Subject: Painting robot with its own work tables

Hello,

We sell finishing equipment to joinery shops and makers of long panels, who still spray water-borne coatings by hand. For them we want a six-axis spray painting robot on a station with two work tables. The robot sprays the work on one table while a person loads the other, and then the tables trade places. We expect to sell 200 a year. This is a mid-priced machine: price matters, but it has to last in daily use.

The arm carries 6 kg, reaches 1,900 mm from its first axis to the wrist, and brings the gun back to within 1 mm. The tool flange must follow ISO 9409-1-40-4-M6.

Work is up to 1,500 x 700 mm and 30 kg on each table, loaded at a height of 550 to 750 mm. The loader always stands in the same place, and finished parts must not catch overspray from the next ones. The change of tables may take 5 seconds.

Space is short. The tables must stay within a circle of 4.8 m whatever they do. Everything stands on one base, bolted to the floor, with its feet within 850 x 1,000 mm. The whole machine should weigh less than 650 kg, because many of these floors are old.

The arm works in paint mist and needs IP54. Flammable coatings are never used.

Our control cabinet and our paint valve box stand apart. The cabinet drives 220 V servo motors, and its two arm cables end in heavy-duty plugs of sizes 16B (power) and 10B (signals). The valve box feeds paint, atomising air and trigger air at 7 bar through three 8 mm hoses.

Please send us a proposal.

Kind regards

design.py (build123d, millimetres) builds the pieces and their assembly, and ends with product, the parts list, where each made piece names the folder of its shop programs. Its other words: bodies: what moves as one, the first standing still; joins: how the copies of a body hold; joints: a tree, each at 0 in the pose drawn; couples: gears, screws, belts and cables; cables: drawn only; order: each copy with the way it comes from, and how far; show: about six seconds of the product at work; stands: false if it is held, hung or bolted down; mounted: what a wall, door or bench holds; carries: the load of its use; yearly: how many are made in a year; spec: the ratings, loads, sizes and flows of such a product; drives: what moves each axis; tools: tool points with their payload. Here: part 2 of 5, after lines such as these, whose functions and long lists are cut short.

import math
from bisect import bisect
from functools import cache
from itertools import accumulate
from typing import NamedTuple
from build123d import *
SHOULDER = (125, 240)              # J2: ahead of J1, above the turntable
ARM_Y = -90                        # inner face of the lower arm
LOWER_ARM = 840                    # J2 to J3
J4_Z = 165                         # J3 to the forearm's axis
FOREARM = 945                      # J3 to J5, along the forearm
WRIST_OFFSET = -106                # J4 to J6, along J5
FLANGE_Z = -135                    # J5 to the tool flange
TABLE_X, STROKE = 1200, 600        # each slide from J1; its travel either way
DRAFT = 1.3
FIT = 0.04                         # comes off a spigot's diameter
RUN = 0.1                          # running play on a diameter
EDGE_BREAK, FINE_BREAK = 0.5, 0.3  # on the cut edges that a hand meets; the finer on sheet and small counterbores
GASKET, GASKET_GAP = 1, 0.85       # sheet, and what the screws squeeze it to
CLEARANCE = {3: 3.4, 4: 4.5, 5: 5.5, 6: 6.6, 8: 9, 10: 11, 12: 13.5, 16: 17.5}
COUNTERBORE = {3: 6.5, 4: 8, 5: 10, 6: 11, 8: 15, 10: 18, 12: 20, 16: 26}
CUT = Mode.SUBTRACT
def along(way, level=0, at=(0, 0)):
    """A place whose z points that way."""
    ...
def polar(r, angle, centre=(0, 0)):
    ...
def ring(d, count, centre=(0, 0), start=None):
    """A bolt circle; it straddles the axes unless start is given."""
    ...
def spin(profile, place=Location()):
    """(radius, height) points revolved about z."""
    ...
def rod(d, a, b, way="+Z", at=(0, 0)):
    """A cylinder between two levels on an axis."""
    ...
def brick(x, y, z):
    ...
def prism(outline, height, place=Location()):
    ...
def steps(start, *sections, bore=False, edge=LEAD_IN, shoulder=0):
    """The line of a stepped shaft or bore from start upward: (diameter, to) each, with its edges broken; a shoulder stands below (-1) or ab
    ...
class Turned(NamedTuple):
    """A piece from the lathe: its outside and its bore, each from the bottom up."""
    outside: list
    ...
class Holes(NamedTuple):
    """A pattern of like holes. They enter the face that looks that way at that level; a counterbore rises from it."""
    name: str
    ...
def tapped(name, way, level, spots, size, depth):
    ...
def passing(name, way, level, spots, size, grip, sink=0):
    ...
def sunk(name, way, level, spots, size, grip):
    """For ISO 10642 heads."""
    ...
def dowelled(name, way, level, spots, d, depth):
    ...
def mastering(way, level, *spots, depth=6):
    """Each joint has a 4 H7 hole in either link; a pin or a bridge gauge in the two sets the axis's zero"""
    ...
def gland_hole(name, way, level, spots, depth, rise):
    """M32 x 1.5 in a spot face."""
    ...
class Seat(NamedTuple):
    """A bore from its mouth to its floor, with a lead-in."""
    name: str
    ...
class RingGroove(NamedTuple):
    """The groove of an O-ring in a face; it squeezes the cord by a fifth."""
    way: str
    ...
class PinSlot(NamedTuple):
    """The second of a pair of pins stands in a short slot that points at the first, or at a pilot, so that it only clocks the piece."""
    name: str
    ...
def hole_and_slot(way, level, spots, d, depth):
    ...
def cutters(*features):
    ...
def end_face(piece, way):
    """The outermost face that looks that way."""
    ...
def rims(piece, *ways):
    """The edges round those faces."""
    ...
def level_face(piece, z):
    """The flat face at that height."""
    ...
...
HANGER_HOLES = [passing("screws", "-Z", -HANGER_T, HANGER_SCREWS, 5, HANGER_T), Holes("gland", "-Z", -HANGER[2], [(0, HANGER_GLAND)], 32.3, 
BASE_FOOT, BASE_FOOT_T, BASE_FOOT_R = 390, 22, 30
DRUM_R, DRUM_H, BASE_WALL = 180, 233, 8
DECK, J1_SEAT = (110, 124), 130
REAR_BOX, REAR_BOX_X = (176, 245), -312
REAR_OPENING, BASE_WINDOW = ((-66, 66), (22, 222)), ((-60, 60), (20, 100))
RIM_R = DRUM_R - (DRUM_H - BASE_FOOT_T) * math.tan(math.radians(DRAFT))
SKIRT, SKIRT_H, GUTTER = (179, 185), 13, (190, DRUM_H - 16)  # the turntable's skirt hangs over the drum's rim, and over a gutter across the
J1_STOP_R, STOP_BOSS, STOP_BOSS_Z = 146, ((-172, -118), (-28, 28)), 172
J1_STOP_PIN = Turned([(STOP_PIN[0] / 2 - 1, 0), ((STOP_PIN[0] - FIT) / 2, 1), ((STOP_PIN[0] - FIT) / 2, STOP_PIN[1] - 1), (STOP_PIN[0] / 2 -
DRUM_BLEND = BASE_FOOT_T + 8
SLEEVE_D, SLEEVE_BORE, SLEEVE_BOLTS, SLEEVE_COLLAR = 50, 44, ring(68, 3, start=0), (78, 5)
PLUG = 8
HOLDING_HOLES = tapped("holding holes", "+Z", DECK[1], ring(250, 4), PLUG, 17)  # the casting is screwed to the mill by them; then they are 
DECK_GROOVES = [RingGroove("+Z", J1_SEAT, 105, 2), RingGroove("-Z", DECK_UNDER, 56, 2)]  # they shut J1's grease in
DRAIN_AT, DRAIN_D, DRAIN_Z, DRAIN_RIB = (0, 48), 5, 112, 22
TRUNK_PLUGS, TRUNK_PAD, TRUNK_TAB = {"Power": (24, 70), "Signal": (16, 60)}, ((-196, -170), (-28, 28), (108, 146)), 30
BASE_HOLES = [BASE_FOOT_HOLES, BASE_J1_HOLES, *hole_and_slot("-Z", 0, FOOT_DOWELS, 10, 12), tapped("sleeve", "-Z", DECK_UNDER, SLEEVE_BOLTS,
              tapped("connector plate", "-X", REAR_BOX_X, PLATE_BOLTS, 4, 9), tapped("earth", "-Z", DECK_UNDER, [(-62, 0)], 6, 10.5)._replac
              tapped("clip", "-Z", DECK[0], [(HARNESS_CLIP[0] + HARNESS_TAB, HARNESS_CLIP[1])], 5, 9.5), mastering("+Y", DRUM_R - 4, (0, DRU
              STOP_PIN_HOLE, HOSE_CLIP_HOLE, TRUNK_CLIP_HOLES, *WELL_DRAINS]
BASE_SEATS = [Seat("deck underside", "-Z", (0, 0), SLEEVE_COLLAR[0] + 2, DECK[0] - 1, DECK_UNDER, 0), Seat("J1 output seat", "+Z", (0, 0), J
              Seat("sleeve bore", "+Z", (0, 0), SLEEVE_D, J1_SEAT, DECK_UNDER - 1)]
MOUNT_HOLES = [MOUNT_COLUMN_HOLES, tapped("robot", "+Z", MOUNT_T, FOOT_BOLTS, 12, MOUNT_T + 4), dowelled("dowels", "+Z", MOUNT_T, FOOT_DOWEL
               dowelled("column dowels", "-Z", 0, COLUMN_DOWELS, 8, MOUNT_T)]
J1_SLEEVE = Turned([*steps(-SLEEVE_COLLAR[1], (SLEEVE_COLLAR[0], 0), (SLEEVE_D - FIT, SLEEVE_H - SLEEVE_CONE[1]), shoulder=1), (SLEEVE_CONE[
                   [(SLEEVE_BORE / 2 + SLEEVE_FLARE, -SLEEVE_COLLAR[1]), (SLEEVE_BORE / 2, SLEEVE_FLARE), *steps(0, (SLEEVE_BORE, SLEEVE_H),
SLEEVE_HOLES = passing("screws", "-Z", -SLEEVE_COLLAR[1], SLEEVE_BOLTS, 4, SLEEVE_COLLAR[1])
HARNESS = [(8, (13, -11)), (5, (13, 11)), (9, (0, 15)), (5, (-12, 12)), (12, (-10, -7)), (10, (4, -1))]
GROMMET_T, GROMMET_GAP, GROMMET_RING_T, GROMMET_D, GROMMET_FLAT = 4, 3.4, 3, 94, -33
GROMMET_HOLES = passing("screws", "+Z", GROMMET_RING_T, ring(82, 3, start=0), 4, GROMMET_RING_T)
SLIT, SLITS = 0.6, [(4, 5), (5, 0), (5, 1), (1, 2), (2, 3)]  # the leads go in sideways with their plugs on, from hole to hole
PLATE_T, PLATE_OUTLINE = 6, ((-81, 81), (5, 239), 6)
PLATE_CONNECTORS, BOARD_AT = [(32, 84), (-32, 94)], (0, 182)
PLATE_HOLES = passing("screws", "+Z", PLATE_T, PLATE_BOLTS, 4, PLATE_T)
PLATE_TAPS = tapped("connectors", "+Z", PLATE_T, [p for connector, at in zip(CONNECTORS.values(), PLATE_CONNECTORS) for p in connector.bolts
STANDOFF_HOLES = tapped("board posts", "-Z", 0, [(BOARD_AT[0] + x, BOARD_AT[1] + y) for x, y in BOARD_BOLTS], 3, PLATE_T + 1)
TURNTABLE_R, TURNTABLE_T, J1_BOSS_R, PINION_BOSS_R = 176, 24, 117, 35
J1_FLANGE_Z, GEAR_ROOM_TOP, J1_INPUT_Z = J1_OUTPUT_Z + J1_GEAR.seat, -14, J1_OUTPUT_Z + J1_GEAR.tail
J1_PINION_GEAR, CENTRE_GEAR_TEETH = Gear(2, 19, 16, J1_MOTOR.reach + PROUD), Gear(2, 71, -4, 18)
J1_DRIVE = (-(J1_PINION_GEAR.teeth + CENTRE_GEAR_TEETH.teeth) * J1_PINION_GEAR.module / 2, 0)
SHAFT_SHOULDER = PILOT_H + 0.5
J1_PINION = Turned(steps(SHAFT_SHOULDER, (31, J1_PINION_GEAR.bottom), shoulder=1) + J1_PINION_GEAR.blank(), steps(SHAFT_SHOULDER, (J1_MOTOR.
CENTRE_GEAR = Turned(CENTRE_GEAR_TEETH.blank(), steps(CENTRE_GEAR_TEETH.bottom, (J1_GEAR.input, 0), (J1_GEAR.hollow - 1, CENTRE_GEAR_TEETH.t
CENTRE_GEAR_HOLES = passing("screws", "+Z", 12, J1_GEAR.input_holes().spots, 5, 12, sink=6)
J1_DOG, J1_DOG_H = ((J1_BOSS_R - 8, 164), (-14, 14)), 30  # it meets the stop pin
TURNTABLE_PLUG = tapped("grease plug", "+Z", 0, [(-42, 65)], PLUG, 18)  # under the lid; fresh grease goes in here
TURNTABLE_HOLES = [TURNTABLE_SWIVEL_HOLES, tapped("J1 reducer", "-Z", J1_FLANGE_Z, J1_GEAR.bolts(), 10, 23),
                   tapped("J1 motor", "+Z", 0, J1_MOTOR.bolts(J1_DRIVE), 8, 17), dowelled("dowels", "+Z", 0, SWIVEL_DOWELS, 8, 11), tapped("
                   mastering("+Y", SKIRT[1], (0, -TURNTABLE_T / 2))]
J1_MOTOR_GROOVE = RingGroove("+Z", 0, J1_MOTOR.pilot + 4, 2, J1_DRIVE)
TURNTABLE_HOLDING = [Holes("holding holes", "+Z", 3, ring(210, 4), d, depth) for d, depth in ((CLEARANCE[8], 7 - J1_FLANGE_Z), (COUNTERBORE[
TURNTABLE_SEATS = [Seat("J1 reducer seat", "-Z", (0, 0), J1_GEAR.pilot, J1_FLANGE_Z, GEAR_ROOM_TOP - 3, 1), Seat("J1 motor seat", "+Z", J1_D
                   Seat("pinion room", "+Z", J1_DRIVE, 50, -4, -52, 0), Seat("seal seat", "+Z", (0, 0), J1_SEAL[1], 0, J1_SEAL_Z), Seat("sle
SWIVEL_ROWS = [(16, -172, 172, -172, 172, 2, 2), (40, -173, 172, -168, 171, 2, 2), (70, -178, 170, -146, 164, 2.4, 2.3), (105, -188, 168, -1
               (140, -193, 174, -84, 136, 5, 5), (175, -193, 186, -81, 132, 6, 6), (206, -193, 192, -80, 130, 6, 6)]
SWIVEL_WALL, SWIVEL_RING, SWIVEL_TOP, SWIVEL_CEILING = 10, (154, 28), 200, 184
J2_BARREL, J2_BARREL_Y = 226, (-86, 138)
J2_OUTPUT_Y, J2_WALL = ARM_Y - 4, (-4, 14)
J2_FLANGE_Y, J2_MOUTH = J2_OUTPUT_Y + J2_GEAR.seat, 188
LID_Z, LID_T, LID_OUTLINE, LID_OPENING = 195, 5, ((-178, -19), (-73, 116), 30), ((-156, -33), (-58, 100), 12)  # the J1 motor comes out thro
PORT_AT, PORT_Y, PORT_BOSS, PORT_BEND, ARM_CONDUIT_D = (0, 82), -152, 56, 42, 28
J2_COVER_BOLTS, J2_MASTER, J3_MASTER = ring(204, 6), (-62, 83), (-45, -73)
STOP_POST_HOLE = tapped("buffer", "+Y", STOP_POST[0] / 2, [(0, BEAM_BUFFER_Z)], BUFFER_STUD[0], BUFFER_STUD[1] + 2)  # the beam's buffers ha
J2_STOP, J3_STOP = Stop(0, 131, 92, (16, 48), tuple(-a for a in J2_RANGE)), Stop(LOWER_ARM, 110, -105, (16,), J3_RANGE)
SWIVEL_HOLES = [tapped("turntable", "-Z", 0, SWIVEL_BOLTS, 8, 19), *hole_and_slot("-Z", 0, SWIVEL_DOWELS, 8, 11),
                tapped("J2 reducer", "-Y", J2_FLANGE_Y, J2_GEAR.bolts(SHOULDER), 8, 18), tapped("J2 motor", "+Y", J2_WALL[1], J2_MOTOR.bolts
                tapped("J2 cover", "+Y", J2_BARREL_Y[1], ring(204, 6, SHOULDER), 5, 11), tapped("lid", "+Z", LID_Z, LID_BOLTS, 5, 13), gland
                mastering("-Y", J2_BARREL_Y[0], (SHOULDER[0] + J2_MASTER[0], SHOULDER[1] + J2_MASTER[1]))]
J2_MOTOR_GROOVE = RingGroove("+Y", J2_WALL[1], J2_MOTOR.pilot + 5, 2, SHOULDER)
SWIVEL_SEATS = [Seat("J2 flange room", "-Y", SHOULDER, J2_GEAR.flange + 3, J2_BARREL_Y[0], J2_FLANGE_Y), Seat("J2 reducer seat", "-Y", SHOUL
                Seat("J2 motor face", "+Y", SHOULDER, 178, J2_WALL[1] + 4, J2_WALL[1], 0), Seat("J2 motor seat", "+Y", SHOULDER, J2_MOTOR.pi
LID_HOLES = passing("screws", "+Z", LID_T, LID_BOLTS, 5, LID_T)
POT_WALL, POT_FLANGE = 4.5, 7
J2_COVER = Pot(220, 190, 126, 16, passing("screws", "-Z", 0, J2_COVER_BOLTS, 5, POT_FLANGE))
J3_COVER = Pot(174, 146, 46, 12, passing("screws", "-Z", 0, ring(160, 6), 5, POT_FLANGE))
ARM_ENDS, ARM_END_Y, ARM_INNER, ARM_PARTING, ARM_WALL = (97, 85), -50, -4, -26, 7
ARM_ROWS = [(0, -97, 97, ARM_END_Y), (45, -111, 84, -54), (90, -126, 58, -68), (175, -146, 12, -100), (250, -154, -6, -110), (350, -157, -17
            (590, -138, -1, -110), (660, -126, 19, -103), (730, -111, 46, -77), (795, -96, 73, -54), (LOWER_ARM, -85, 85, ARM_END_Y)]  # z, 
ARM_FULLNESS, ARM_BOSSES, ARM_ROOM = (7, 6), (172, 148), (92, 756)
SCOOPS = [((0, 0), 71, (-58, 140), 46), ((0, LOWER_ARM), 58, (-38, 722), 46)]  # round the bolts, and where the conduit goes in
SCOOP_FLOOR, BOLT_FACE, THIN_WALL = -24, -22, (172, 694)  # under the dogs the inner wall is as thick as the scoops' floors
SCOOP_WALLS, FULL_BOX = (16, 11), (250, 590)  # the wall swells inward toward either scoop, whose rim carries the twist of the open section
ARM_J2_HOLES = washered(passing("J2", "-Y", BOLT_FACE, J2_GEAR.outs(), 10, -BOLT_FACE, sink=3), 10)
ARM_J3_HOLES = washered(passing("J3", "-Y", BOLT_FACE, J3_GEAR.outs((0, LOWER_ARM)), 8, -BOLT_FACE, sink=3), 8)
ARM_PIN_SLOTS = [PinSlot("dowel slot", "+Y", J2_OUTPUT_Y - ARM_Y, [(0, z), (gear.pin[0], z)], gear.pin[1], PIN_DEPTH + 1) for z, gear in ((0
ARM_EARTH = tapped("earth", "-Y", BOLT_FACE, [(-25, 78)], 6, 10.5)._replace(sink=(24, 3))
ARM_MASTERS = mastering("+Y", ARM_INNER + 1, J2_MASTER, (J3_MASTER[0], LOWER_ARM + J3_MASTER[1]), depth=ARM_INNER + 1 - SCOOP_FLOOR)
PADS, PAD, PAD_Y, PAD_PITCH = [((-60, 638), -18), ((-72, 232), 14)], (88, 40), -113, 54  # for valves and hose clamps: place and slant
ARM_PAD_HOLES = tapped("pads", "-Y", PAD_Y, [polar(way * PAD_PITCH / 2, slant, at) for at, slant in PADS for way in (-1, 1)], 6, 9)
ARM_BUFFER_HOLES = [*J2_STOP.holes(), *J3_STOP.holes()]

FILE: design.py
ARM_SEATS = [Seat(name, "+Y", (0, z), gear.output, 0, J2_OUTPUT_Y - ARM_Y) for name, z, gear in (("J2 seat", 0, J2_GEAR), ("J3 seat", LOWER_ARM, J3_GEAR))]

# ---- Wrist belts: HTD 5M, 12 wide, on pulleys of 32 teeth
PULLEY_TEETH, PULLEY_D, PULLEY_W, PULLEY_FLANGE, BELT = 32, 49.8, 14, 56, (12, 1.6)
GROOVE, GROOVE_DEPTH, GROOVE_TIP = 3.3, 2.15, 0.5      # the HTD 5M groove: width, depth, radius of the tips
GROOVE_R = (PULLEY_D + GROOVE) / 2 - GROOVE_DEPTH
J4_BELT, J5_BELT = 335, 460
J4_SPAN, J5_SPAN = ((length - 5 * PULLEY_TEETH) / 2 for length in (J4_BELT, J5_BELT))
TEETH_FROM, PULLEY_HUB, DISC_T = J4_MOTOR.reach - PULLEY_W, 2, 1.5
MOTOR_PULLEY = Turned(steps(SHAFT_SHOULDER, (32, TEETH_FROM - 1.5), (PULLEY_FLANGE, TEETH_FROM), (PULLEY_D, J4_MOTOR.reach), edge=0.3), steps(SHAFT_SHOULDER, (J4_MOTOR.shaft, J4_MOTOR.reach), bore=True))
PULLEY_SET_SCREW = tapped("set screw", "+X", 15.5, [(0, 9)], 4, 8)._replace(sink=(6, 1))
DRIVEN_PULLEY = Turned(steps(-PULLEY_HUB, (PULLEY_FLANGE, PULLEY_HUB), (PULLEY_D, PULLEY_HUB + PULLEY_W), edge=0.3), steps(-PULLEY_HUB, (J4_GEAR.input, 0), (J4_GEAR.hollow, PULLEY_HUB + PULLEY_W), bore=True, edge=0.3))
PULLEY_HOLES = passing("screws", "+Z", PULLEY_HUB + PULLEY_W, J4_GEAR.input_holes().spots, 3, PULLEY_HUB + PULLEY_W)
MOTOR_PLATE, MOTOR_PLATE_T, SLOT, SLOT_X, SLOT_ROWS = ((-46, 46), (-54, 32), 8), 5, (10, 4.5), 39, (16, -16, -44)  # J5 takes the first two rows of slots, J4 the last two
MOTOR_PLATE_SEAT = Seat("motor seat", "+Z", (0, 0), J4_MOTOR.pilot, MOTOR_PLATE_T, -0.5, 0.3)
MOTOR_PLATE_HOLES = tapped("motor", "+Z", MOTOR_PLATE_T, J4_MOTOR.bolts(), 5, MOTOR_PLATE_T + 2)
NUT_BAR, NUT_BAR_T = ((-6, 6), (SLOT_ROWS[2] - 7, SLOT_ROWS[1] + 7), 3), 6
NUT_BAR_HOLES = tapped("screws", "+Z", NUT_BAR_T, [(0, y) for y in SLOT_ROWS[1:]], 4, NUT_BAR_T + 2)
# A sleeve is screwed to the link that its reducer turns, and stands 1.5 clear of the fast input round it; the wrist's plug passes its bore
WRIST_SLEEVE_D, WRIST_SLEEVE_BORE, WRIST_SLEEVE_H, WRIST_COLLAR = 26, 22, 147, SLEEVE_FLANGE[1] - 2 * RUN
WRIST_SLEEVE = Turned(steps(0, (SLEEVE_FLANGE[0] - 2 * RUN, WRIST_COLLAR), (WRIST_SLEEVE_D, WRIST_SLEEVE_H), edge=0.3), steps(0, (WRIST_SLEEVE_BORE, WRIST_SLEEVE_H), bore=True, edge=0.3))
WRIST_SLEEVE_HOLES, LEAD_HOLE = sunk("screws", "+Z", WRIST_COLLAR, ring(35, 3, start=0), 3, WRIST_COLLAR), WRIST_SLEEVE_BORE
J4_SEAL, J5_SEAL = ((gear.output, gear.flange, 12) for gear in (J4_GEAR, J5_GEAR))
TAIL_BEARING, PRESS, FLOAT = (40, 52, 7), 0.02, 0.5  # the tail bearing is tight on its shaft, and floats in its seat

# ---- Elbow and J4 housing, from J3 in the forearm's plane
ELBOW_X, ELBOW_Z, ELBOW_Y, ELBOW_FRONT, ELBOW_WALL, FRONT_WALL = -56, (-84, 182), (-56, 88), 130, 7, 18
J3_BARREL, J3_BARREL_Y, J4_BARREL, J4_AXIS = 182, (-86, 93), 152, (0, J4_Z)
J3_FLANGE_Y, J3_WALL, J3_MOUTH = J2_OUTPUT_Y + J3_GEAR.seat, (-27, -13), 140
J4_DRIVE = (17, J4_Z - math.sqrt(J4_SPAN ** 2 - 17 ** 2))
J4_WINDOW, J4_WINDOW_X, ELBOW_GLAND = ((-34, 68), (20, 130), 11), ELBOW_FRONT - FRONT_WALL - 2, (0, 207)
J4_OUTPUT_X, J4_CASE_X, J4_NOSE = 222, 164, (164, 218)
J4_FLANGE_X, J4_MOTOR_X = J4_OUTPUT_X - J4_GEAR.seat, ELBOW_FRONT - MOTOR_PLATE_T
J4_EARS, J4_EARS_X = ((-73, 73), (J4_Z - 15, J4_Z + 79), 11), 104  # the flange on top of the elbow that takes the housing's upper screws
J4_CASE_BOLTS, J4_DOWELS = [*((y, z) for y in (-42, 74) for z in (-68, 24)), (-43, 84), (76, 112), *((y, J4_Z + 66) for y in (-60, 60))], [(-44, -22), (76, 2)]
# Through the cover on the elbow's far side a hand reaches the plugs, feels J4's belt and presses its motor down, while the motor's screws are worked from the front
ELBOW_COVER, ELBOW_OPENING, ELBOW_COVER_T = ((-20, 116), (94, 172), 12), ((-8, 104), (106, 160), 8), 4
ELBOW_COVER_HOLES = passing("screws", "+Z", ELBOW_COVER_T, [(x, z) for x in (-11, 48, 107) for z in (101, 165)], 4, ELBOW_COVER_T)
WRIST_PLUG, WRIST_PLUG_X, WRIST_PLUG_AT = 20, (35, 75), (42, 140)
J3_MOTOR_GROOVE = RingGroove("+Y", J3_WALL[1], J3_MOTOR.pilot + 3, 1.5)
J3_PLUGS = tapped("grease plugs", "+Y", J3_WALL[1], [(-49, 0), (0, -49)], PLUG, 17)
ELBOW_HOLES = [tapped("J3 reducer", "-Y", J3_FLANGE_Y, J3_GEAR.bolts(), 6, 14), tapped("J3 motor", "+Y", J3_WALL[1], J3_MOTOR.bolts(), 6, 16), J3_PLUGS,
               tapped("J3 cover", "+Y", J3_BARREL_Y[1], J3_COVER.holes.spots, 5, 11), tapped("J4 housing", "+X", ELBOW_FRONT, J4_CASE_BOLTS, 6, 13),
               dowelled("dowels", "+X", ELBOW_FRONT, J4_DOWELS, 6, 9), gland_hole("conduit", "-X", 1, [ELBOW_GLAND], 18, 6),
               tapped("elbow cover", "+Y", J3_BARREL_Y[1], ELBOW_COVER_HOLES.spots, 4, 8.5), mastering("-Y", J3_BARREL_Y[0], J3_MASTER)]
ELBOW_SEATS = [Seat("J3 flange room", "-Y", (0, 0), J3_GEAR.flange + 3, J3_BARREL_Y[0], J3_FLANGE_Y), Seat("J3 reducer seat", "-Y", (0, 0), J3_GEAR.pilot, J3_FLANGE_Y, J3_WALL[0], 1),
               Seat("J3 motor face", "+Y", (0, 0), 120, J3_WALL[1] + 4, J3_WALL[1], 0), Seat("J3 motor seat", "+Y", (0, 0), J3_MOTOR.pilot, J3_WALL[1], J3_WALL[0] - 1),
               Seat("J4 way", "+X", J4_AXIS, 84, ELBOW_FRONT, ELBOW_FRONT - FRONT_WALL - 1, 0)]
BELT_ROOM, J4_POCKET = (62, 158), ((-31, 63), (-72, 22), 14)
J4_CASE_HOLES = passing("case", "+X", ELBOW_FRONT + 25, J4_CASE_BOLTS, 6, 25, sink=10)
J4_PLATE_HOLES = passing("motor plate", "+X", J4_CASE_X - 5, [(J4_DRIVE[0] + way * SLOT_X, J4_DRIVE[1] + z) for way in (-1, 1) for z in SLOT_ROWS[1:]], 4, J4_CASE_X - 5 - ELBOW_FRONT, sink=6)
J4_HOLES = [J4_CASE_HOLES, J4_PLATE_HOLES, *hole_and_slot("-X", ELBOW_FRONT, J4_DOWELS, 6, 9), tapped("J4 reducer", "+X", J4_FLANGE_X, J4_GEAR.bolts(J4_AXIS), 5, 13),
            mastering("+Y", J4_NOSE[0] / 2, (J4_FLANGE_X - 6, J4_Z))]
J4_MOUTHS = [Holes("mouths", "+X", J4_CASE_X, holes.spots, holes.sink[0], 1, cone=holes.sink[0] + 2 * FINE_BREAK) for holes in (J4_CASE_HOLES, J4_PLATE_HOLES)]
J4_RELIEFS = [Seat("relief for a motor screw", "-X", at, 11, ELBOW_FRONT, ELBOW_FRONT + 2, 0) for at in J4_MOTOR.bolts(J4_DRIVE)]
J4_SEATS = [Seat("seal seat", "+X", J4_AXIS, J4_GEAR.flange, J4_NOSE[1], J4_FLANGE_X, 1), Seat("J4 reducer seat", "+X", J4_AXIS, J4_GEAR.pilot, J4_FLANGE_X, BELT_ROOM[1] - 1)]

# ---- Forearm
TUBE, TUBE_FLANGE_D, TUBE_FLANGE_T, TUBE_NECK, TUBE_SPIGOT, TUBE_CIRCLE = (92, 4), 116, 10, 22, 76, 104
TUBE_BOLTS, TUBE_PIN, TUBE_PIN_DEPTH = ring(TUBE_CIRCLE, 6), polar(TUBE_CIRCLE / 2, 60), 6
OUTPUT_FLANGE_T, REGISTER = 12, 3
WRIST_REAR = -245
TUBE_X = (J4_OUTPUT_X + OUTPUT_FLANGE_T, FOREARM + WRIST_REAR)
TUBE_LENGTH = TUBE_X[1] - TUBE_X[0] - 2 * TUBE_NECK
TUBE_FLANGE = Turned(steps(-REGISTER, (TUBE_SPIGOT - RUN, 0), (TUBE_FLANGE_D, TUBE_FLANGE_T), (TUBE[0], TUBE_NECK), (TUBE[0] - 2 * TUBE[1] - 0.4, TUBE_NECK + 6)),
                     steps(-REGISTER, (68, 8), (76, TUBE_NECK + 6), bore=True))
TUBE_FLANGE_HOLES = passing("screws", "+Z", TUBE_FLANGE_T, TUBE_BOLTS, 5, TUBE_FLANGE_T)
TUBE_PIN_SLOT = PinSlot("dowel slot", "-Z", 0, [(0, 0), TUBE_PIN], 4, TUBE_PIN_DEPTH + 1)
TUBE_GROOVE, OUTPUT_GROOVE = RingGroove("-Z", 0, 84, 2), RingGroove("-Z", 0, 70, 2)
OUTPUT_WEB = OUTPUT_FLANGE_T - REGISTER - 1
OUTPUT_SHIELD = (J4_GEAR.flange + 2, 2)                # the rim that covers J4's seal
OUTPUT_FLANGE = Turned(steps(-REGISTER, OUTPUT_SHIELD, (TUBE_FLANGE_D, OUTPUT_FLANGE_T), edge=1), steps(-REGISTER, (J4_GEAR.output, 0), (LEAD_HOLE, OUTPUT_WEB), (TUBE_SPIGOT, OUTPUT_FLANGE_T), bore=True))
OUTPUT_FLANGE_HOLES = [passing("J4 output", "+Z", OUTPUT_WEB, J4_GEAR.outs(), 5, OUTPUT_WEB), tapped("forearm", "+Z", OUTPUT_FLANGE_T, TUBE_BOLTS, 5, 11.5),
                       dowelled("dowel", "+Z", OUTPUT_FLANGE_T, [TUBE_PIN], 4, TUBE_PIN_DEPTH), tapped("sleeve", "-Z", 0, WRIST_SLEEVE_HOLES.spots, 3, OUTPUT_WEB + 1),
                       mastering("+X", TUBE_FLANGE_D / 2, (0, 6.5))]
TIES = (292, 572)

# ---- Wrist housing, from where J4 meets J5
WRIST_H, WRIST_R, WRIST_Y, WRIST_WALL, WRIST_REAR_WALL = 64, 70, (-53, 52), 6, 15
J5_OUTPUT_Y, J5_DRIVE = -59, (-J5_SPAN, 0)
J5_FLANGE_Y, J5_BOSS, WRIST_FAR_WALL = J5_OUTPUT_Y + J5_GEAR.seat, (126, 4), 42
TAIL_BEARING_Y = WRIST_FAR_WALL + TAIL_BEARING[2]
J5_WINDOW, J6_LEAD_HOLE = ((-202, -114), (-33, 33), 6.5), (-86, 0)
# The swelling over the J5 motor's tail, with its slanted rear facet: y, x from and to, half height; at its root and its crown, outside and inside
SWELL = [(-48, (-243, -93), 58), (-82, (-192, -99), 53)]
SWELL_ROOM = [(-44, (-228, -101), 50), (-76, (-189, -104), 47)]
COVER_FLANGE, COVER_INSET, COVER_H, COVER_EDGE = 6, 11, 60, 16
BELT_COVER_BOLTS = [(x, z * h) for x, h in ((-222, 56), (-167, 57.5), (-112, 59), (-56, 60.5)) for z in (-1, 1)] + [polar(62, a) for a in range(-90, 91, 45)]
J5_PLATE_HOLES = tapped("motor plate", "+Y", WRIST_Y[1], [(J5_DRIVE[0] + x, way * SLOT_X) for way in (-1, 1) for x in SLOT_ROWS[:2]], 4, 12)
WRIST_HOLES = [tapped("forearm", "-X", WRIST_REAR, TUBE_BOLTS, 5, 11.5), tapped("J5 reducer", "-Y", J5_FLANGE_Y, J5_GEAR.bolts(), 4, 13), J5_PLATE_HOLES,
               tapped("belt cover", "+Y", WRIST_Y[1], BELT_COVER_BOLTS, 3, 7), Holes("J6 leads", "+Y", WRIST_Y[1], [J6_LEAD_HOLE], 20, 12),
               dowelled("dowel", "-X", WRIST_REAR, [(TUBE_PIN[0], -TUBE_PIN[1])], 4, TUBE_PIN_DEPTH), mastering("+X", WRIST_R, (-38, 0))]
WRIST_SEATS = [Seat("seal seat", "-Y", (0, 0), J5_GEAR.flange, WRIST_Y[0], J5_FLANGE_Y, 1), Seat("J5 reducer seat", "-Y", (0, 0), J5_GEAR.pilot, J5_FLANGE_Y, J5_BOSS[1] + 1),
               Seat("bearing seat", "-Y", (0, 0), TAIL_BEARING[1] + PRESS, WRIST_FAR_WALL, TAIL_BEARING_Y + FLOAT, 1), Seat("shaft way", "+Y", (0, 0), 49, WRIST_Y[1], WRIST_FAR_WALL - 1, 0),
               Seat("forearm register", "-X", (0, 0), TUBE_SPIGOT, WRIST_REAR, WRIST_REAR + WRIST_REAR_WALL + 1)]
BELT_COVER_HOLES = passing("screws", "-Y", 0, BELT_COVER_BOLTS, 3, COVER_FLANGE)

# ---- Wrist body, from where J5 meets J6
BODY_W, BODY_Z, BODY_Y, BODY_EDGE, BODY_WALL, BODY_FLOOR = 100, (-82, 66), (-48, 47), 20, 6, 16
BODY_OUTPUT_Y = J5_OUTPUT_Y - WRIST_OFFSET
BODY_BOSS, BODY_PAD, BODY_BOLT_FACE = (96, BODY_OUTPUT_Y + REGISTER), (88, -49), 37
CAP_BOLTS, CAP_T, CAP_OPENING = ring(78, 4), 4, 70
BODY_J5_HOLES = passing("J5 output", "-Y", BODY_BOLT_FACE, J5_GEAR.outs(), 5, BODY_OUTPUT_Y - BODY_BOLT_FACE)
BODY_HOLES = [BODY_J5_HOLES, Holes("J6 leads", "+Y", BODY_OUTPUT_Y, [(0, 0)], LEAD_HOLE, 12), tapped("cap", "-Y", BODY_PAD[1], CAP_BOLTS, 3, 7), tapped("J6 reducer", "-Z", BODY_Z[0], J6_GEAR.bolts(), 4, 13.2),
              tapped("sleeve", "+Y", BODY_OUTPUT_Y, WRIST_SLEEVE_HOLES.spots, 3, BODY_OUTPUT_Y - BODY_BOLT_FACE + 1)]
BODY_MASTERS = [mastering("+X", BODY_BOSS[0] / 2 + 0.5, (BODY_OUTPUT_Y - 5, 0), depth=5.5), mastering("+X", BODY_W / 2, (0, BODY_Z[0] + BODY_FLOOR / 2))]  # for J5, and for J6 with the tool flange's pin
BODY_SEATS = [Seat("J5 output seat", "+Y", (0, 0), J5_GEAR.output, BODY_BOSS[1], BODY_OUTPUT_Y), Seat("opening", "-Y", (0, 0), CAP_OPENING, BODY_PAD[1], BODY_Y[0] + 12),
              Seat("bolt face", "-Y", (0, 0), 68, BODY_BOLT_FACE - 4, BODY_BOLT_FACE, 0), Seat("J6 reducer seat", "-Z", (0, 0), J6_GEAR.pilot, BODY_Z[0], BODY_Z[0] + BODY_FLOOR + 4)]
BODY_GROOVES = [OUTPUT_GROOVE._replace(way="+Y", level=BODY_OUTPUT_Y), RingGroove("-Z", BODY_Z[0], J6_GEAR.pilot, 1.5)]
WRIST_CAP = Turned([(34, -3), (34.8, -2), (34.8, 0), (43, 0), (43, CAP_T - 1), (42, CAP_T)], [(0, -3), (0, CAP_T)])
CAP_HOLES = sunk("screws", "+Z", CAP_T, CAP_BOLTS, 3, CAP_T)
# Nose cone and tool flange: z runs outward from the J6 output's face
J6_OUTPUT_Z = BODY_Z[0] - J6_GEAR.seat
TOOL_Z, NOSE_TIP, NOSE_SEAL = J6_OUTPUT_Z - FLANGE_Z, 26, (50, 62, 7)
NOSE_CONE = Turned([(47, 0.5 - J6_GEAR.seat), (48, 1.5 - J6_GEAR.seat), (48, -10), (35, NOSE_TIP - 2), (34, NOSE_TIP)],
                   steps(0.5 - J6_GEAR.seat, (J6_GEAR.flange, -J6_GEAR.nose), (66, 14), (56, NOSE_TIP - NOSE_SEAL[2]), (NOSE_SEAL[1], NOSE_TIP), bore=True))
NOSE_HOLES, NOSE_FLUTE = passing("screws", "+Z", -4, J6_GEAR.bolts(), 4, 8), COUNTERBORE[4]
TOOL_FLANGE_D, TOOL_BASE, TOOL_RECESS, TOOL_BOLTS, TOOL_PIN = 50, 6, (25, 6), ring(40, 4), [(20, 0)]  # ISO 9409-1-40-4-M6
J6_REGISTER = (30, 3)
TOOL_FLANGE = Turned(steps(0.5 - J6_REGISTER[1], (J6_REGISTER[0] - FIT, 0), (J6_GEAR.output, TOOL_BASE), (TOOL_FLANGE_D - FIT, TOOL_Z)),
                     steps(0.5 - J6_REGISTER[1], (0, TOOL_Z - TOOL_RECESS[1]), bore=True, edge=0) + steps(TOOL_Z - TOOL_RECESS[1], (TOOL_RECESS[0], TOOL_Z), bore=True, shoulder=-1))
TOOL_FLANGE_HOLES = [passing("J6 output", "+Z", TOOL_BASE, J6_GEAR.outs(), 3, TOOL_BASE), tapped("tool", "+Z", TOOL_Z, TOOL_BOLTS, 6, 12), dowelled("pin", "+Z", TOOL_Z, TOOL_PIN, 6, 7)]

# ---- Gun bracket, from the tool flange's face, and the gun
BRACKET, BRACKET_T = (56, 60, 120), 8
BRACKET_Y = BRACKET[1] / 2
GUN_Z, GUN_BODY, GUN_NOZZLE, REGULATOR_AT = -84, (-18, 62, 40), 106, (14, -100)
BRACKET_HOLES = [passing("flange", "-Z", -BRACKET_T, TOOL_BOLTS, 6, BRACKET_T), passing("gun", "-Y", BRACKET_Y - BRACKET_T, [(-8, GUN_Z + 10), (14, GUN_Z + 10)], 5, BRACKET_T),
                 tapped("regulator", "-Y", BRACKET_Y - BRACKET_T, [REGULATOR_AT], 6, BRACKET_T + 2), dowelled("pin", "+Z", 0, TOOL_PIN, 6, 3.5)]
GUN_HOLES = tapped("bracket", "-Y", BRACKET_Y, BRACKET_HOLES[1].spots, 5, 10)
GUN_Y = BRACKET_Y + GUN_BODY[2] / 2
GUN_PORTS, GUN_PORT_X = [(GUN_Y - 9, GUN_Z - 12), (GUN_Y + 9, GUN_Z - 12), (GUN_Y, GUN_Z + 14)], -52
REGULATOR_Y, REGULATOR_Z = -6, REGULATOR_AT[1] - 28


# ---- Pedestal
def box_tube(side, length):
    wall, corner = BOX_TUBES[side]
    with BuildPart() as tube:
        with BuildSketch(Plane.YZ):
            RectangleRounded(side, side, corner)
            RectangleRounded(side - 2 * wall, side - 2 * wall, corner - wall, mode=CUT)
        extrude(amount=length / 2, both=True)
    return tube.part


def drilled(blank, *features):
    with BuildPart() as piece:
        add(blank)
        add(cutters(*features), mode=CUT)
    return piece.part


def make_leg():
    return box_tube(LEG, LEG_LENGTH)


def make_short_rail():
    return drilled(box_tube(RAIL, BAY[0]), rail_holes(BAY[0]))


def make_long_rail():
    return drilled(box_tube(RAIL, BAY[1]), rail_holes(BAY[1]))


def make_cross_rail():
    return box_tube(RAIL, CROSS_RAIL)


def make_foot_plate():
    with BuildPart() as foot:
        with BuildSketch():
            RectangleRounded(FOOT, FOOT, 12)
            with Locations((FOOT / 2 - ANCHOR - 4,) * 2):
                Circle(ANCHOR / 2, mode=CUT)
            with Locations((-FOOT_OUT, -FOOT_OUT)):
                Circle(6, mode=CUT)  # vents the leg
        extrude(amount=FOOT_T)
    return foot.part


def top_plate_blank():
    with BuildPart() as plate:
        with BuildSketch():
            RectangleRounded(*PEDESTAL[:2], BOX_TUBES[LEG][1])
            for at, d in TOP_CUTOUTS:
                with Locations(at):
                    Circle(d / 2, mode=CUT)
        extrude(amount=TOP_T)
    return plate.part


def make_top_plate():
    with BuildPart() as plate:
        add(top_plate_blank())
        fillet(rims(plate, "+Z"), TOP_EDGE)
        cable_way = end_face(plate, "-Z").inner_wires().sort_by_distance((0, 0, 0))[0]
        chamfer([*rims(plate, "-Z"), *cable_way.edges()], EDGE_BREAK)
        add(cutters(*TOP_SEATS, TOP_GEARBOX_HOLES, *TOP_HOLES), mode=CUT)
    return plate.part


def make_gear_guard():
    with BuildPart() as guard:
        with BuildSketch():
            Circle(GUARD_R)
            Circle(GUARD_R - PANEL_T, mode=CUT)
        extrude(amount=GUARD_H)
    return guard.part


def make_stop_post():
    with BuildPart() as post:
        with BuildSketch():
            Rectangle(STOP_POST[0], STOP_POST[0])
        extrude(amount=STOP_POST[1])
        add(STOP_POST_HOLE.solids(), mode=CUT)
    return post.part


def make_latch_keeper():
    with BuildPart() as keeper:
        Box(*KEEPER)
    return keeper.part


def panel(bay, *openings):
    return flat_piece(plate_outline((PANEL_GAP - bay / 2, bay / 2 - PANEL_GAP), (-PANEL_H / 2, PANEL_H / 2), 3), PANEL_T, panel_holes(bay), *openings)


def deburred(blank):
    with BuildPart() as sheet:
        add(blank)
        chamfer(rims(sheet, "+Z"), FINE_BREAK)
    return sheet.part


def front_panel_blank():
    return panel(BAY[0], *(disc(SOCKET_D + 0.3, at) for at in SOCKETS))


def rear_panel_blank():
    return panel(BAY[0], *(disc(UNION_D + 0.3, at) for at in UNIONS), *(connector.opening(at) for connector, at in zip(CONNECTORS.values(), INLETS)), *(disc(CLEARANCE[4], at) for at in INLET_BOLTS))


def make_front_panel():
    return deburred(front_panel_blank())


def make_rear_panel():
    return deburred(rear_panel_blank())


def make_side_panel():
    return deburred(panel(BAY[1]))


def folded_edge(length, depth):
    """A flange of the usual sheet, folded down from the outer edge of a face; the edge runs along y."""
    with BuildPart() as flange:
        with BuildSketch(Plane.XZ):
            with BuildLine():
                FilletPolyline((-4 * PANEL_T, 0), (0, 0), (0, -depth), radius=SETBACK)
                FilletPolyline((-4 * PANEL_T, -PANEL_T), (-PANEL_T, -PANEL_T), (-PANEL_T, -depth), radius=PANEL_T)
                Line((-4 * PANEL_T, 0), (-4 * PANEL_T, -PANEL_T))
                Line((0, -depth), (-PANEL_T, -depth))
            make_face()
        extrude(amount=length / 2, both=True)
    return flange.part


def latch_cutout():
    with BuildSketch() as cutout:
        RectangleRounded(*LATCH_CUT, 2)
        with Locations((0, LATCH_SCREWS), (0, -LATCH_SCREWS)):
            Circle(CLEARANCE[4] / 2)
    return cutout.sketch


def door_folded():
    cutout = Pos(LATCH_AT, 0) * latch_cutout()
    with BuildPart() as door:
        with BuildSketch():
            Rectangle(DOOR[0] - 2 * SETBACK, DOOR[1] - 2 * SETBACK)
            add(cutout, mode=CUT)
        extrude(amount=-PANEL_T)
        for turn in range(4):
            add(Rot(0, 0, 90 * turn) * Pos(DOOR[turn % 2] / 2, 0) * folded_edge(DOOR[1 - turn % 2] - 2 * (SETBACK + BEND_RELIEF), DOOR_LIP))
    return door.part


def lip_ends(door):
    return door.faces().filter_by(Plane.XY).group_by(Axis.Z)[0]


def make_door():
    with BuildPart() as door:
        add(door_folded())
        chamfer(lip_ends(door).edges(), FINE_BREAK)
    return door.part


# ---- Column and beam
def make_column():
    return drilled(COLUMN.solid(), *COLUMN_ENDS[0], *COLUMN_ENDS[1], *COLUMN_OUTLETS)


def mounting_plate_blank():
    with BuildPart() as plate:
        with BuildSketch():
            RectangleRounded(BASE_FOOT, BASE_FOOT, BASE_FOOT_R)
        extrude(amount=MOUNT_T)
    return plate.part


def make_mounting_plate():
    with BuildPart() as plate:
        add(mounting_plate_blank())
        chamfer(rims(plate, "+Z", "-Z"), EDGE_BREAK)
        add(cutters(*MOUNT_HOLES), mode=CUT)
    return plate.part

@cache
def beam_half_casting():
    with BuildSketch() as plan:
        RectangleRounded(2 * BEAM_END, BEAM_W, 25)
        Circle(HUB_R)
        fillet([v for v in plan.vertices() if abs(math.hypot(v.X, v.Y) - HUB_R) < 0.01 and abs(v.Y) > 1], HUB_BLEND)
    with BuildSketch() as pockets:
        add(plan.sketch)
        offset(amount=-BEAM_WALL)
        Circle(HUB_R, mode=CUT)
        with Locations(*((0, way * y) for y in BEAM_RIBS for way in (-1, 1))):
            Rectangle(2 * BEAM_END, BEAM_WALL + 1, mode=CUT)
        with Locations(*((x, 0) for x in BEAM_CROSS_RIBS)):
            Rectangle(BEAM_WALL, BEAM_W, mode=CUT)
        with Locations((-BEAM_END, 0)):
            Rectangle(2 * (BEAM_END + BEAM_WALL + BEAM_SEAM), 3 * HUB_R, mode=CUT)
    with BuildSketch() as hub_pockets:
        Circle(HUB_R - 2 * BEAM_WALL - 1)
        Circle(HUB_FLAT, mode=CUT)
        Rectangle(2 * HUB_R, HUB_SOLID, mode=CUT)
        with Locations((BEAM_WALL + BEAM_SEAM - HUB_R, 0)):
            Rectangle(2 * HUB_R, 2 * HUB_R, mode=CUT)
        fillet(hub_pockets.vertices().filter_by(lambda v: abs(v.Y) > HUB_FLAT or v.X > HUB_R / 2), 8)
    lean = math.tan(math.radians(DRAFT))
    with BuildPart() as beam:
        add(drafted(plan.face(), BEAM_TOP - BEAM_PARTING, BEAM_PARTING - BEAM_BOTTOM, (5, 0), Pos(0, 0, BEAM_PARTING)))
        add(spin([(0, BEAM_PARTING), (HUB_CROWN[0][0], BEAM_PARTING), *HUB_CROWN, (0, HUB_TOP)]))
        add(drafted(plate_outline((TABLE_X - SLIDE_PAD[0] / 2, TABLE_X + SLIDE_PAD[0] / 2), (-SLIDE_PAD[1] / 2, SLIDE_PAD[1] / 2), 12), HUB_TOP - BEAM_PARTING, place=Pos(0, 0, BEAM_PARTING), draft=5))
        seam = [(BEAM_SEAM + 50 * lean, BEAM_PARTING - 50), (BEAM_SEAM, BEAM_PARTING), (BEAM_SEAM + 50 * lean, BEAM_PARTING + 50), (-2 * BEAM_END, BEAM_PARTING + 50), (-2 * BEAM_END, BEAM_PARTING - 50)]
        add(Solid.extrude(Face(Wire.make_polygon([(x, -2 * HUB_R, z) for x, z in seam])), (0, 4 * HUB_R, 0)), mode=CUT)
        add([drafted(face, BEAM_CEILING - BEAM_BOTTOM + 1, place=Pos(0, 0, BEAM_BOTTOM - 1)) for face in (*pockets.faces(), *hub_pockets.faces()) if face.area > 1500], mode=CUT)
        # The room for the column, the slewing ring and the pinion; its skirt keeps fingers from the gears
        add(spin([(0, BEAM_BOTTOM - 1), (HUB_R - 14, BEAM_BOTTOM - 1), (HUB_R - 18, HUB_UNDER), (HUB_SEAT[1] + 3, HUB_UNDER), (HUB_SEAT[1] + 2, -3), (HUB_SEAT[0], -3), (HUB_SEAT[0] - 2, BEAM_CEILING),
                  (HUB_HOLE, BEAM_CEILING), (HUB_HOLE - 0.1, BEAM_PARTING), (HUB_HOLE + 1, HUB_TOP + 1), (0, HUB_TOP + 1)]), mode=CUT)
    return beam.part


def beam_half_faced():
    return beam_half_casting().cut(rod(2 * HUB_SEAT[1] + 10, -4, 0), brick((TABLE_X - SLIDE_PAD[0], BEAM_END), (-BEAM_W, BEAM_W), (SLIDE_Z, HUB_TOP + 1)))


def make_beam_half():
    with BuildPart() as beam:
        add(beam_half_faced())
        chamfer(level_face(beam, SLIDE_Z).edges(), EDGE_BREAK)
        add(cutters(BEAM_RING_HOLES, BEAM_SLIDE_HOLES, *BEAM_RING_DOWELS, BEAM_SLIDE_DOWELS, BEAM_CLIP_HOLE, BEAM_DOG_HOLE, BEAM_FLAG_HOLES), mode=CUT)
        chamfer(level_face(beam, HUB_TOP).inner_wires().edges(), EDGE_BREAK)
    return beam.part


def make_beam_dog():
    with BuildPart() as dog:
        add(BEAM_DOG.solid())
    return dog.part


def beam_plate_blank():
    half = BEAM_W / 2 - BEAM_PLATE_IN
    return flat_piece(plate_outline((HUB_FLAT, BEAM_END - BEAM_PLATE_IN), (-half, half), 20), BEAM_PLATE_T, BEAM_SLIDE_HOLES._replace(d=ACCESS_D), disc(2 * (HUB_R - 2 * BEAM_PLATE_IN)))


def make_beam_plate():
    with BuildPart() as plate:
        add(beam_plate_blank())
        chamfer(end_face(plate, "-Z").edges(), EDGE_BREAK)
    return plate.part


def make_seam_strip():
    with BuildPart() as strip:
        with BuildSketch():
            Polygon((HUB_HOLE + 1, BEAM_CEILING), (HUB_CROWN[0][0], BEAM_CEILING), *HUB_CROWN, (HUB_HOLE + 1, HUB_TOP), align=None)
        extrude(amount=SEAL_T)
    return strip.part


def make_wiper_ring():
    with BuildPart() as wiper:
        with BuildSketch():
            Circle(WIPER[1] / 2)
            Circle(WIPER[0] / 2, mode=CUT)
        extrude(amount=SEAL_T)
    return wiper.part


def pinion(blank, gear, shaft):
    with BuildPart() as wheel:
        add([spin([(0, blank.outside[0][1]), *blank.outside[:-2], (0, gear.bottom)]), gear.solid()])
        add([blank.bore(), keyway(shaft, 0, gear.top)], mode=CUT)
    return wheel.part


def make_beam_pinion():
    return pinion(BEAM_PINION, BEAM_PINION_GEAR, GEARBOX_SHAFT)


def table_blank():
    with BuildPart() as table:
        with BuildSketch():
            RectangleRounded(*TABLE[:2], TABLE_R)
            with Locations(*JIG_HOLES):
                Circle(JIG_HOLE_D / 2, mode=CUT)
        extrude(amount=TABLE[2])
    return table.part


def make_table():
    with BuildPart() as table:
        add(table_blank())
        chamfer(table.edges().filter_by(Plane.XY), EDGE_BREAK)
        add(TABLE_HOLES.solids(), mode=CUT)
    return table.part


def make_slide_motor_cover():
    width, length, depth = SLIDE_COVER
    with BuildPart() as cover:
        with BuildSketch():
            Rectangle(width - 2 * SETBACK, length - SETBACK, align=(Align.CENTER, Align.MAX))
        extrude(amount=-PANEL_T)
        for turn in (0, 180):
            add(Pos(0, (SETBACK + BEND_RELIEF - length) / 2) * Rot(0, 0, turn) * Pos(width / 2, 0) * folded_edge(length - SETBACK - BEND_RELIEF, depth))
        add(Pos(0, -length) * Rot(0, 0, -90) * folded_edge(width - 2 * (SETBACK + BEND_RELIEF), depth))
        add(cutters(*SLIDE_COVER_HOLES), mode=CUT)
    return cover.part


def make_conduit_bracket():
    (width, tab, drop, shelf), t = HANGER, HANGER_T
    with BuildPart() as bracket:
        with BuildSketch(Plane.YZ) as outline:
            Polygon((tab, 0), (0, 0), (0, t - drop), (-shelf, t - drop), (-shelf, -drop), (t, -drop), (t, -t), (tab, -t), align=None)
            for radius, bends in ((2 * t, ((0, 0), (t, -drop))), (t, ((t, -t), (0, t - drop)))):
                fillet([outline.vertices().sort_by_distance(at)[0] for at in bends], radius)
        extrude(amount=width / 2, both=True)
        add(cutters(*HANGER_HOLES), mode=CUT)
    return bracket.part


# ---- Base and J1
@cache
def base_skin():
    lean, rim, (width, height) = math.tan(math.radians(DRAFT)), RIM_R, REAR_BOX
    well = rim - BASE_WALL - (DRUM_H - DECK[1]) * lean
    with BuildPart() as base:
        add(drafted(plate_outline((-BASE_FOOT / 2, BASE_FOOT / 2), (-BASE_FOOT / 2, BASE_FOOT / 2), BASE_FOOT_R), BASE_FOOT_T + 3, edges=(4, 0), place=Pos(0, 0, -3)))
        add(spin([(0, 0), (DRUM_R + 6, 0), (DRUM_R + 6, BASE_FOOT_T - 1), (DRUM_R + 2, BASE_FOOT_T + 2), (DRUM_R, DRUM_BLEND), (rim, DRUM_H - 2), (rim - 2, DRUM_H), (0, DRUM_H)]))
        box = drafted(plate_outline((REAR_BOX_X - 22, -120), (-width / 2, width / 2), 6), height + 3, edges=(5, 0), place=Pos(0, 0, -3))
        add(box.cut(spin([(0, GUTTER[1]), (GUTTER[0] - 2, GUTTER[1]), (GUTTER[0], GUTTER[1] + 2), (GUTTER[0] + 1, height + 1), (0, height + 1)])))
        add(spin([(0, J1_SEAT + 4), (86, J1_SEAT + 4), (92, DECK[1]), (well - 5, DECK[1]), (well, DECK[1] + 5), (rim - BASE_WALL, DRUM_H), (rim - BASE_WALL, height + 2), (0, height + 2)]), mode=CUT)
        add(drafted(plate_outline(*STOP_BOSS, 5), STOP_BOSS_Z - DECK[1] + 1, place=Pos(0, 0, DECK[1] - 1)))
    return base.part


@cache
def base_room():
    (width, height), inner = REAR_BOX, DRUM_R - BASE_WALL
    across = lambda outline, r, x0, x1: Solid.extrude(plate_outline(*outline, r).moved(along("+X", x0)), (x1 - x0, 0, 0))
    with BuildPart() as room:
        add(across(((BASE_WALL + 4 - width / 2, width / 2 - BASE_WALL - 4), (BASE_WALL + 2, height - BASE_WALL)), 8, REAR_BOX_X + 14, -120))
        wall, under = GUTTER[0] + BASE_WALL, GUTTER[1] - BASE_WALL
        add(spin([(0, -10), (DRUM_R + 6, -10), (DRUM_R + 6, under - 6), (wall, under + 6), (wall, height), (0, height)]), mode=CUT)
        add(brick(*TRUNK_PAD), mode=CUT)
        add(across(REAR_OPENING, 12, REAR_BOX_X - 45, REAR_BOX_X + 15))
        add(across(BASE_WINDOW, 20, -DRUM_R - 20, -120))
        add(spin([(0, -30), (inner - 1, -30), (inner, -3), (inner - 2, DECK[0] - 6), (inner - 8, DECK[0]), (0, DECK[0])]))
        add(Solid.extrude(disc(DRAIN_RIB).moved(along("+Y", SLEEVE_COLLAR[0] / 2 + 2, (0, DRAIN_Z))), (0, DRUM_R, 0)).intersect(rod(2 * DRUM_R, 0, DECK[1])), mode=CUT)
    return room.part


def base_faced():
    return base_skin().cut(beyond("-Z", 0), beyond("-X", REAR_BOX_X))


def make_base():
    with BuildPart() as base:
        add(base_faced())
        chamfer(rims(base, "-Z", "-X"), EDGE_BREAK)
        add(base_room(), mode=CUT)
        add(cutters(*BASE_SEATS, *BASE_HOLES, *DECK_GROOVES, HOLDING_HOLES), mode=CUT)
    return base.part


def flat_piece(outline, thickness, holes, *openings):
    """A plate or gasket: an outline with screw holes and openings."""
    with BuildPart() as sheet:
        with BuildSketch():
            add(outline)
            for opening in openings:
                add(opening, mode=CUT)
            with Locations(*holes.spots):
                Circle(holes.d / 2, mode=CUT)
        extrude(amount=thickness)
    return sheet.part


def disc(d, at=(0, 0)):
    return Face(Wire.make_circle(d / 2)).moved(Pos(*at))


def connector_plate_blank():
    with BuildPart() as plate:
        with BuildSketch():
            add(plate_outline(*PLATE_OUTLINE))
            add([connector.opening(at) for connector, at in zip(CONNECTORS.values(), PLATE_CONNECTORS)], mode=CUT)
        extrude(amount=PLATE_T)
    return plate.part


def make_connector_plate():
    return drilled(connector_plate_blank(), PLATE_HOLES, PLATE_TAPS, STANDOFF_HOLES)


def make_connector_gasket():
    return flat_piece(plate_outline(*PLATE_OUTLINE), GASKET, PLATE_HOLES, plate_outline(*REAR_OPENING, 12))


def make_battery_board():
    return flat_piece(plate_outline((-BOARD[0] / 2, BOARD[0] / 2), (-BOARD[1] / 2, BOARD[1] / 2), 2), BOARD[2], Holes("screws", "+Z", 0, BOARD_BOLTS, 3.2, 2),
                      *(disc(HOLDER_PEG, (u + x, v + y)) for u, v in CELLS for x, y in HOLDER_PEGS))


def make_j1_sleeve():
    return drilled(J1_SLEEVE.solid(), SLEEVE_HOLES)


def make_j1_stop_pin():
    with BuildPart() as pin:
        add(J1_STOP_PIN.solid())
    return pin.part


def grommet_outline():
    """Flattened beside the J1 motor."""
    with BuildSketch() as outline:
        Circle(GROMMET_D / 2)
        split(bisect_by=Plane.YZ.offset(GROMMET_FLAT))
    return outline.face()


def slit(a, b):
    with BuildSketch() as cut:
        SlotCenterPoint(((a[0] + b[0]) / 2, (a[1] + b[1]) / 2), b, SLIT)
    return cut.face()


def make_harness_grommet():
    leads = [at for _, at in HARNESS]
    return flat_piece(grommet_outline(), GROMMET_T, GROMMET_HOLES, *(disc(d, at) for d, at in HARNESS), *(slit(leads[a], leads[b]) for a, b in SLITS), slit(leads[4], (GROMMET_FLAT - 1, leads[4][1])))


def make_grommet_ring():
    return flat_piece(grommet_outline(), GROMMET_RING_T, GROMMET_HOLES, disc(SLEEVE_D))


@cache
def turntable_casting():
    boss, r = scoop_outline((0, 0), J1_BOSS_R + 1, J1_DRIVE, PINION_BOSS_R + 1), J1_GEAR.pilot / 2 - 3
    with BuildPart() as table:
        add(drafted(disc(2 * SKIRT[1]), 0, TURNTABLE_T + SKIRT_H + 3, (0, 3), Pos(0, 0, 3)))
        add(drafted(disc(2 * SKIRT[0]), SKIRT_H + 1, edges=(2, 0), place=Pos(0, 0, -TURNTABLE_T - SKIRT_H - 1)), mode=CUT)
        add(drafted(plate_outline(*J1_DOG, 4), 0, J1_DOG_H + 1, place=Pos(0, 0, 1 - TURNTABLE_T)))
        add(drafted(boss, 0, 3 - J1_FLANGE_Z - TURNTABLE_T + 1, place=Pos(0, 0, 1 - TURNTABLE_T)))
        add(spin([(0, GEAR_ROOM_TOP), (r - 5, GEAR_ROOM_TOP), (r - 2, GEAR_ROOM_TOP - 3), (r, J1_FLANGE_Z - 4), (0, J1_FLANGE_Z - 4)]), mode=CUT)
    return table.part


def turntable_faced():
    return turntable_casting().cut(beyond("+Z", 0), beyond("-Z", J1_FLANGE_Z))


def make_turntable():
    with BuildPart() as table:
        add(turntable_faced())
        add(round_rim_waste(end_face(table, "+Z"), "+Z"), mode=CUT)
        add(cutters(*TURNTABLE_SEATS, *TURNTABLE_HOLES, *TURNTABLE_HOLDING, TURNTABLE_PLUG, J1_MOTOR_GROOVE), mode=CUT)
    return table.part


def make_j1_pinion():
    return pinion(J1_PINION, J1_PINION_GEAR, J1_MOTOR.shaft)


def make_j1_centre_gear():
    with BuildPart() as gear:
        add(CENTRE_GEAR_TEETH.solid())
        add([CENTRE_GEAR.bore(), *CENTRE_GEAR_HOLES.solids()], mode=CUT)
    return gear.part


# ---- Swivel and J2
@cache
def swivel_skin():
    with BuildPart() as swivel:
        add(lofted(SWIVEL_ROWS, 0, 14).cut(roof("+Z", SWIVEL_TOP)))
        add(spin([(0, -10), (TURNTABLE_R, -10), (TURNTABLE_R, SWIVEL_RING[1] - 2), (TURNTABLE_R - 8, SWIVEL_RING[1] + 6), (0, SWIVEL_RING[1] + 6)]))
        add(barrel(J2_BARREL, J2_BARREL_Y[0] - 3, J2_BARREL_Y[1] + 3, SHOULDER, 5))
        add(J2_STOP.lugs(SHOULDER))
        add(drafted(disc(PORT_BOSS, PORT_AT), 3 - PORT_Y, edges=(3, 0), place=SIDE))
    return swivel.part


@cache
def swivel_room():
    with BuildPart() as room:
        add(lofted(SWIVEL_ROWS, 0, 14, [SWIVEL_WALL] * len(SWIVEL_ROWS)).intersect(brick((-250, 250), (-250, 250), (SWIVEL_RING[1], SWIVEL_CEILING))))
        add(rod(J2_BARREL - 14, J2_BARREL_Y[0] - 10, J2_WALL[1] + 3, "+Y", SHOULDER), mode=CUT)
        add(rod(2 * SWIVEL_RING[0], -40, SWIVEL_RING[1] + 1))
        add(rod(J2_MOUTH, J2_WALL[1] + 3, J2_BARREL_Y[1] + 30, "+Y", SHOULDER))
    return room.part


def swivel_faced():
    return swivel_skin().cut(brick((-250, LID_OUTLINE[0][1] + 1), (-150, 150), (LID_Z, SWIVEL_TOP + 1)))


def lid_rim(swivel):
    """The lid face's outline, without the step that bounds it toward the barrel."""
    return level_face(swivel, LID_Z).outer_wire().edges().filter_by(lambda edge: edge.center().X < LID_OUTLINE[0][1])


def make_swivel():
    with BuildPart() as swivel:
        add(swivel_faced())
        chamfer(lid_rim(swivel), EDGE_BREAK)
        add(swivel_room(), mode=CUT)
        add([beyond("-Z", 0), *(rod(J2_BARREL + 2, y, y + 4 * way, "+Y", SHOULDER) for y, way in zip(J2_BARREL_Y, (-1, 1))),
             Solid.extrude(plate_outline(*LID_OPENING).moved(Pos(0, 0, SWIVEL_CEILING - 1)), (0, 0, SWIVEL_TOP - SWIVEL_CEILING))], mode=CUT)
        add(cutters(*SWIVEL_SEATS, *SWIVEL_HOLES, J2_MOTOR_GROOVE), mode=CUT)
    return swivel.part


def make_swivel_lid():
    return flat_piece(plate_outline(*LID_OUTLINE), LID_T, LID_HOLES)


def make_lid_gasket():
    return flat_piece(plate_outline(*LID_OUTLINE), GASKET, LID_HOLES, plate_outline(*LID_OPENING))


def pot_skin(pot):
    return drafted(disc(pot.flange), POT_FLANGE + 3, edges=(2, 0), place=Pos(0, 0, -3)).fuse(drafted(disc(pot.d), pot.height, edges=(pot.edge, 0), draft=2))


def pot_room(pot):
    return drafted(disc(pot.d - 2 * POT_WALL), pot.height - POT_WALL, 20, (pot.edge - POT_WALL, 0), draft=2)


def motor_cover(pot):
    with BuildPart() as cover:
        add(pot_skin(pot))
        add([pot_room(pot), beyond("-Z", 0), *pot.holes.solids()], mode=CUT)
    return cover.part


def make_j2_motor_cover():
    return motor_cover(J2_COVER)


def make_j3_motor_cover():
    return motor_cover(J3_COVER)


def make_j2_cover_gasket():
    return flat_piece(disc(J2_COVER.flange - 4), GASKET, J2_COVER.holes, disc(J2_MOUTH))


def make_j3_cover_gasket():
    return flat_piece(disc(J3_COVER.flange - 2), GASKET, J3_COVER.holes, disc(J3_MOUTH))


# ---- Lower arm
def arm_rows():
    """The rows of the link, closed at each end by the joint's round hub."""
    def hub(centre, r, way):
        for f in (0.12, 0.2, 0.3, 0.4, 0.5, 0.6, 0.7, 0.8, 0.87, 0.93, 0.97):
            thick = 1 - 1.3 * (1 - f) ** 4
            yield (centre + way * r * math.sqrt(1 - f * f), -r * f, r * f, ARM_PARTING + (ARM_END_Y - ARM_PARTING) * thick, ARM_PARTING + (ARM_INNER - ARM_PARTING) * thick, *ARM_FULLNESS)

    return [*hub(0, ARM_ENDS[0], -1), *((*row, ARM_INNER, *ARM_FULLNESS) for row in ARM_ROWS), *reversed(list(hub(LOWER_ARM, ARM_ENDS[1], 1)))]


@cache
def scoop_outline(centre, r, tail, tail_r):
    """Two circles and their common tangents."""
    angle = math.degrees(math.atan2(tail[1] - centre[1], tail[0] - centre[0]))
    spread = math.degrees(math.acos((r - tail_r) / math.dist(centre, tail)))
    with BuildSketch() as outline:
        with BuildLine():
            ThreePointArc(*(polar(r, angle + a, centre) for a in (spread, 180, -spread)))
            ThreePointArc(*(polar(tail_r, angle + a, tail) for a in (spread, 0, -spread)))
            for a in (spread, -spread):
                Line(polar(r, angle + a, centre), polar(tail_r, angle + a, tail))
        make_face()
    return outline.face()


@cache
def arm_skin():
    with BuildPart() as arm:
        add(lofted(arm_rows(), ARM_PARTING, 64))
        add([drafted(disc(d), 23, place=along("+Y", -20, (0, z)), draft=3) for d, z in zip(ARM_BOSSES, (0, LOWER_ARM))])
        add([drafted(stop.dog(), 20, stop.top() - ARM_PARTING, place=along("-Y", ARM_PARTING, (0, stop.level))) for stop in (J2_STOP, J3_STOP)])
        pad = plate_outline(*((-size / 2, size / 2) for size in PAD), 14)
        add([drafted(pad, 30, edges=(2, 0), place=along("-Y", PAD_Y + 30, at) * Rot(0, 0, slant), draft=3) for at, slant in PADS])
    return arm.part


def scoops():
    return [drafted(scoop_outline(*scoop), 105, place=along("-Y", SCOOP_FLOOR)) for scoop in SCOOPS]


@cache
def arm_room():
    with BuildPart() as room:
        rows = [(*row, ARM_INNER, 5, 5) for row in ARM_ROWS[1:-1]]
        walls = [SCOOP_WALLS[0] if z < FULL_BOX[0] else SCOOP_WALLS[1] if z > FULL_BOX[1] else ARM_WALL for z, *_ in rows]
        add(lofted(rows, ARM_PARTING, 24, walls).intersect(brick((-200, 200), (-200, 0), ARM_ROOM)))
        for z, end, way in zip(THIN_WALL, (0, LOWER_ARM), (1, -1)):
            add(prism(Face(Wire.make_polygon([(SCOOP_FLOOR - 1, end), (SCOOP_FLOOR - 1, z), (0, z + way * 50), (0, end)])), 400, along("+X", -200)), mode=CUT)
        add([rod(14, PAD_Y, PAD_Y + 18, "+Y", at) for at in ARM_PAD_HOLES.spots], mode=CUT)
        add(scoops())
    return room.part


def make_lower_arm():
    with BuildPart() as arm:
        add(arm_skin())
        add([arm_room(), *(rod(d + 4, 0, 4, "+Y", seat.at) for d, seat in zip(ARM_BOSSES, ARM_SEATS))], mode=CUT)
        add(cutters(*ARM_SEATS, ARM_J2_HOLES, ARM_J3_HOLES, *ARM_PIN_SLOTS, *ARM_BUFFER_HOLES, ARM_PAD_HOLES, ARM_EARTH, ARM_MASTERS), mode=CUT)
    return arm.part


# ---- Elbow and J4
@cache
def elbow_outline(inset, front):
    with BuildSketch() as outline:
        Polygon((ELBOW_X + inset, ELBOW_Z[0] + inset), (front, ELBOW_Z[0] + inset), (front, ELBOW_Z[1] - inset), (ELBOW_X + inset, ELBOW_Z[1] - inset), align=None)
        low, high = outline.vertices().group_by(Axis.X)[0].sort_by(Axis.Y)
        fillet(low, 50 - inset)
        fillet(outline.vertices().group_by(Axis.X)[0].sort_by(Axis.Y)[-1], 20 - inset)
        fillet(outline.vertices().group_by(Axis.X)[-1], 16 - inset)
    return outline.face()
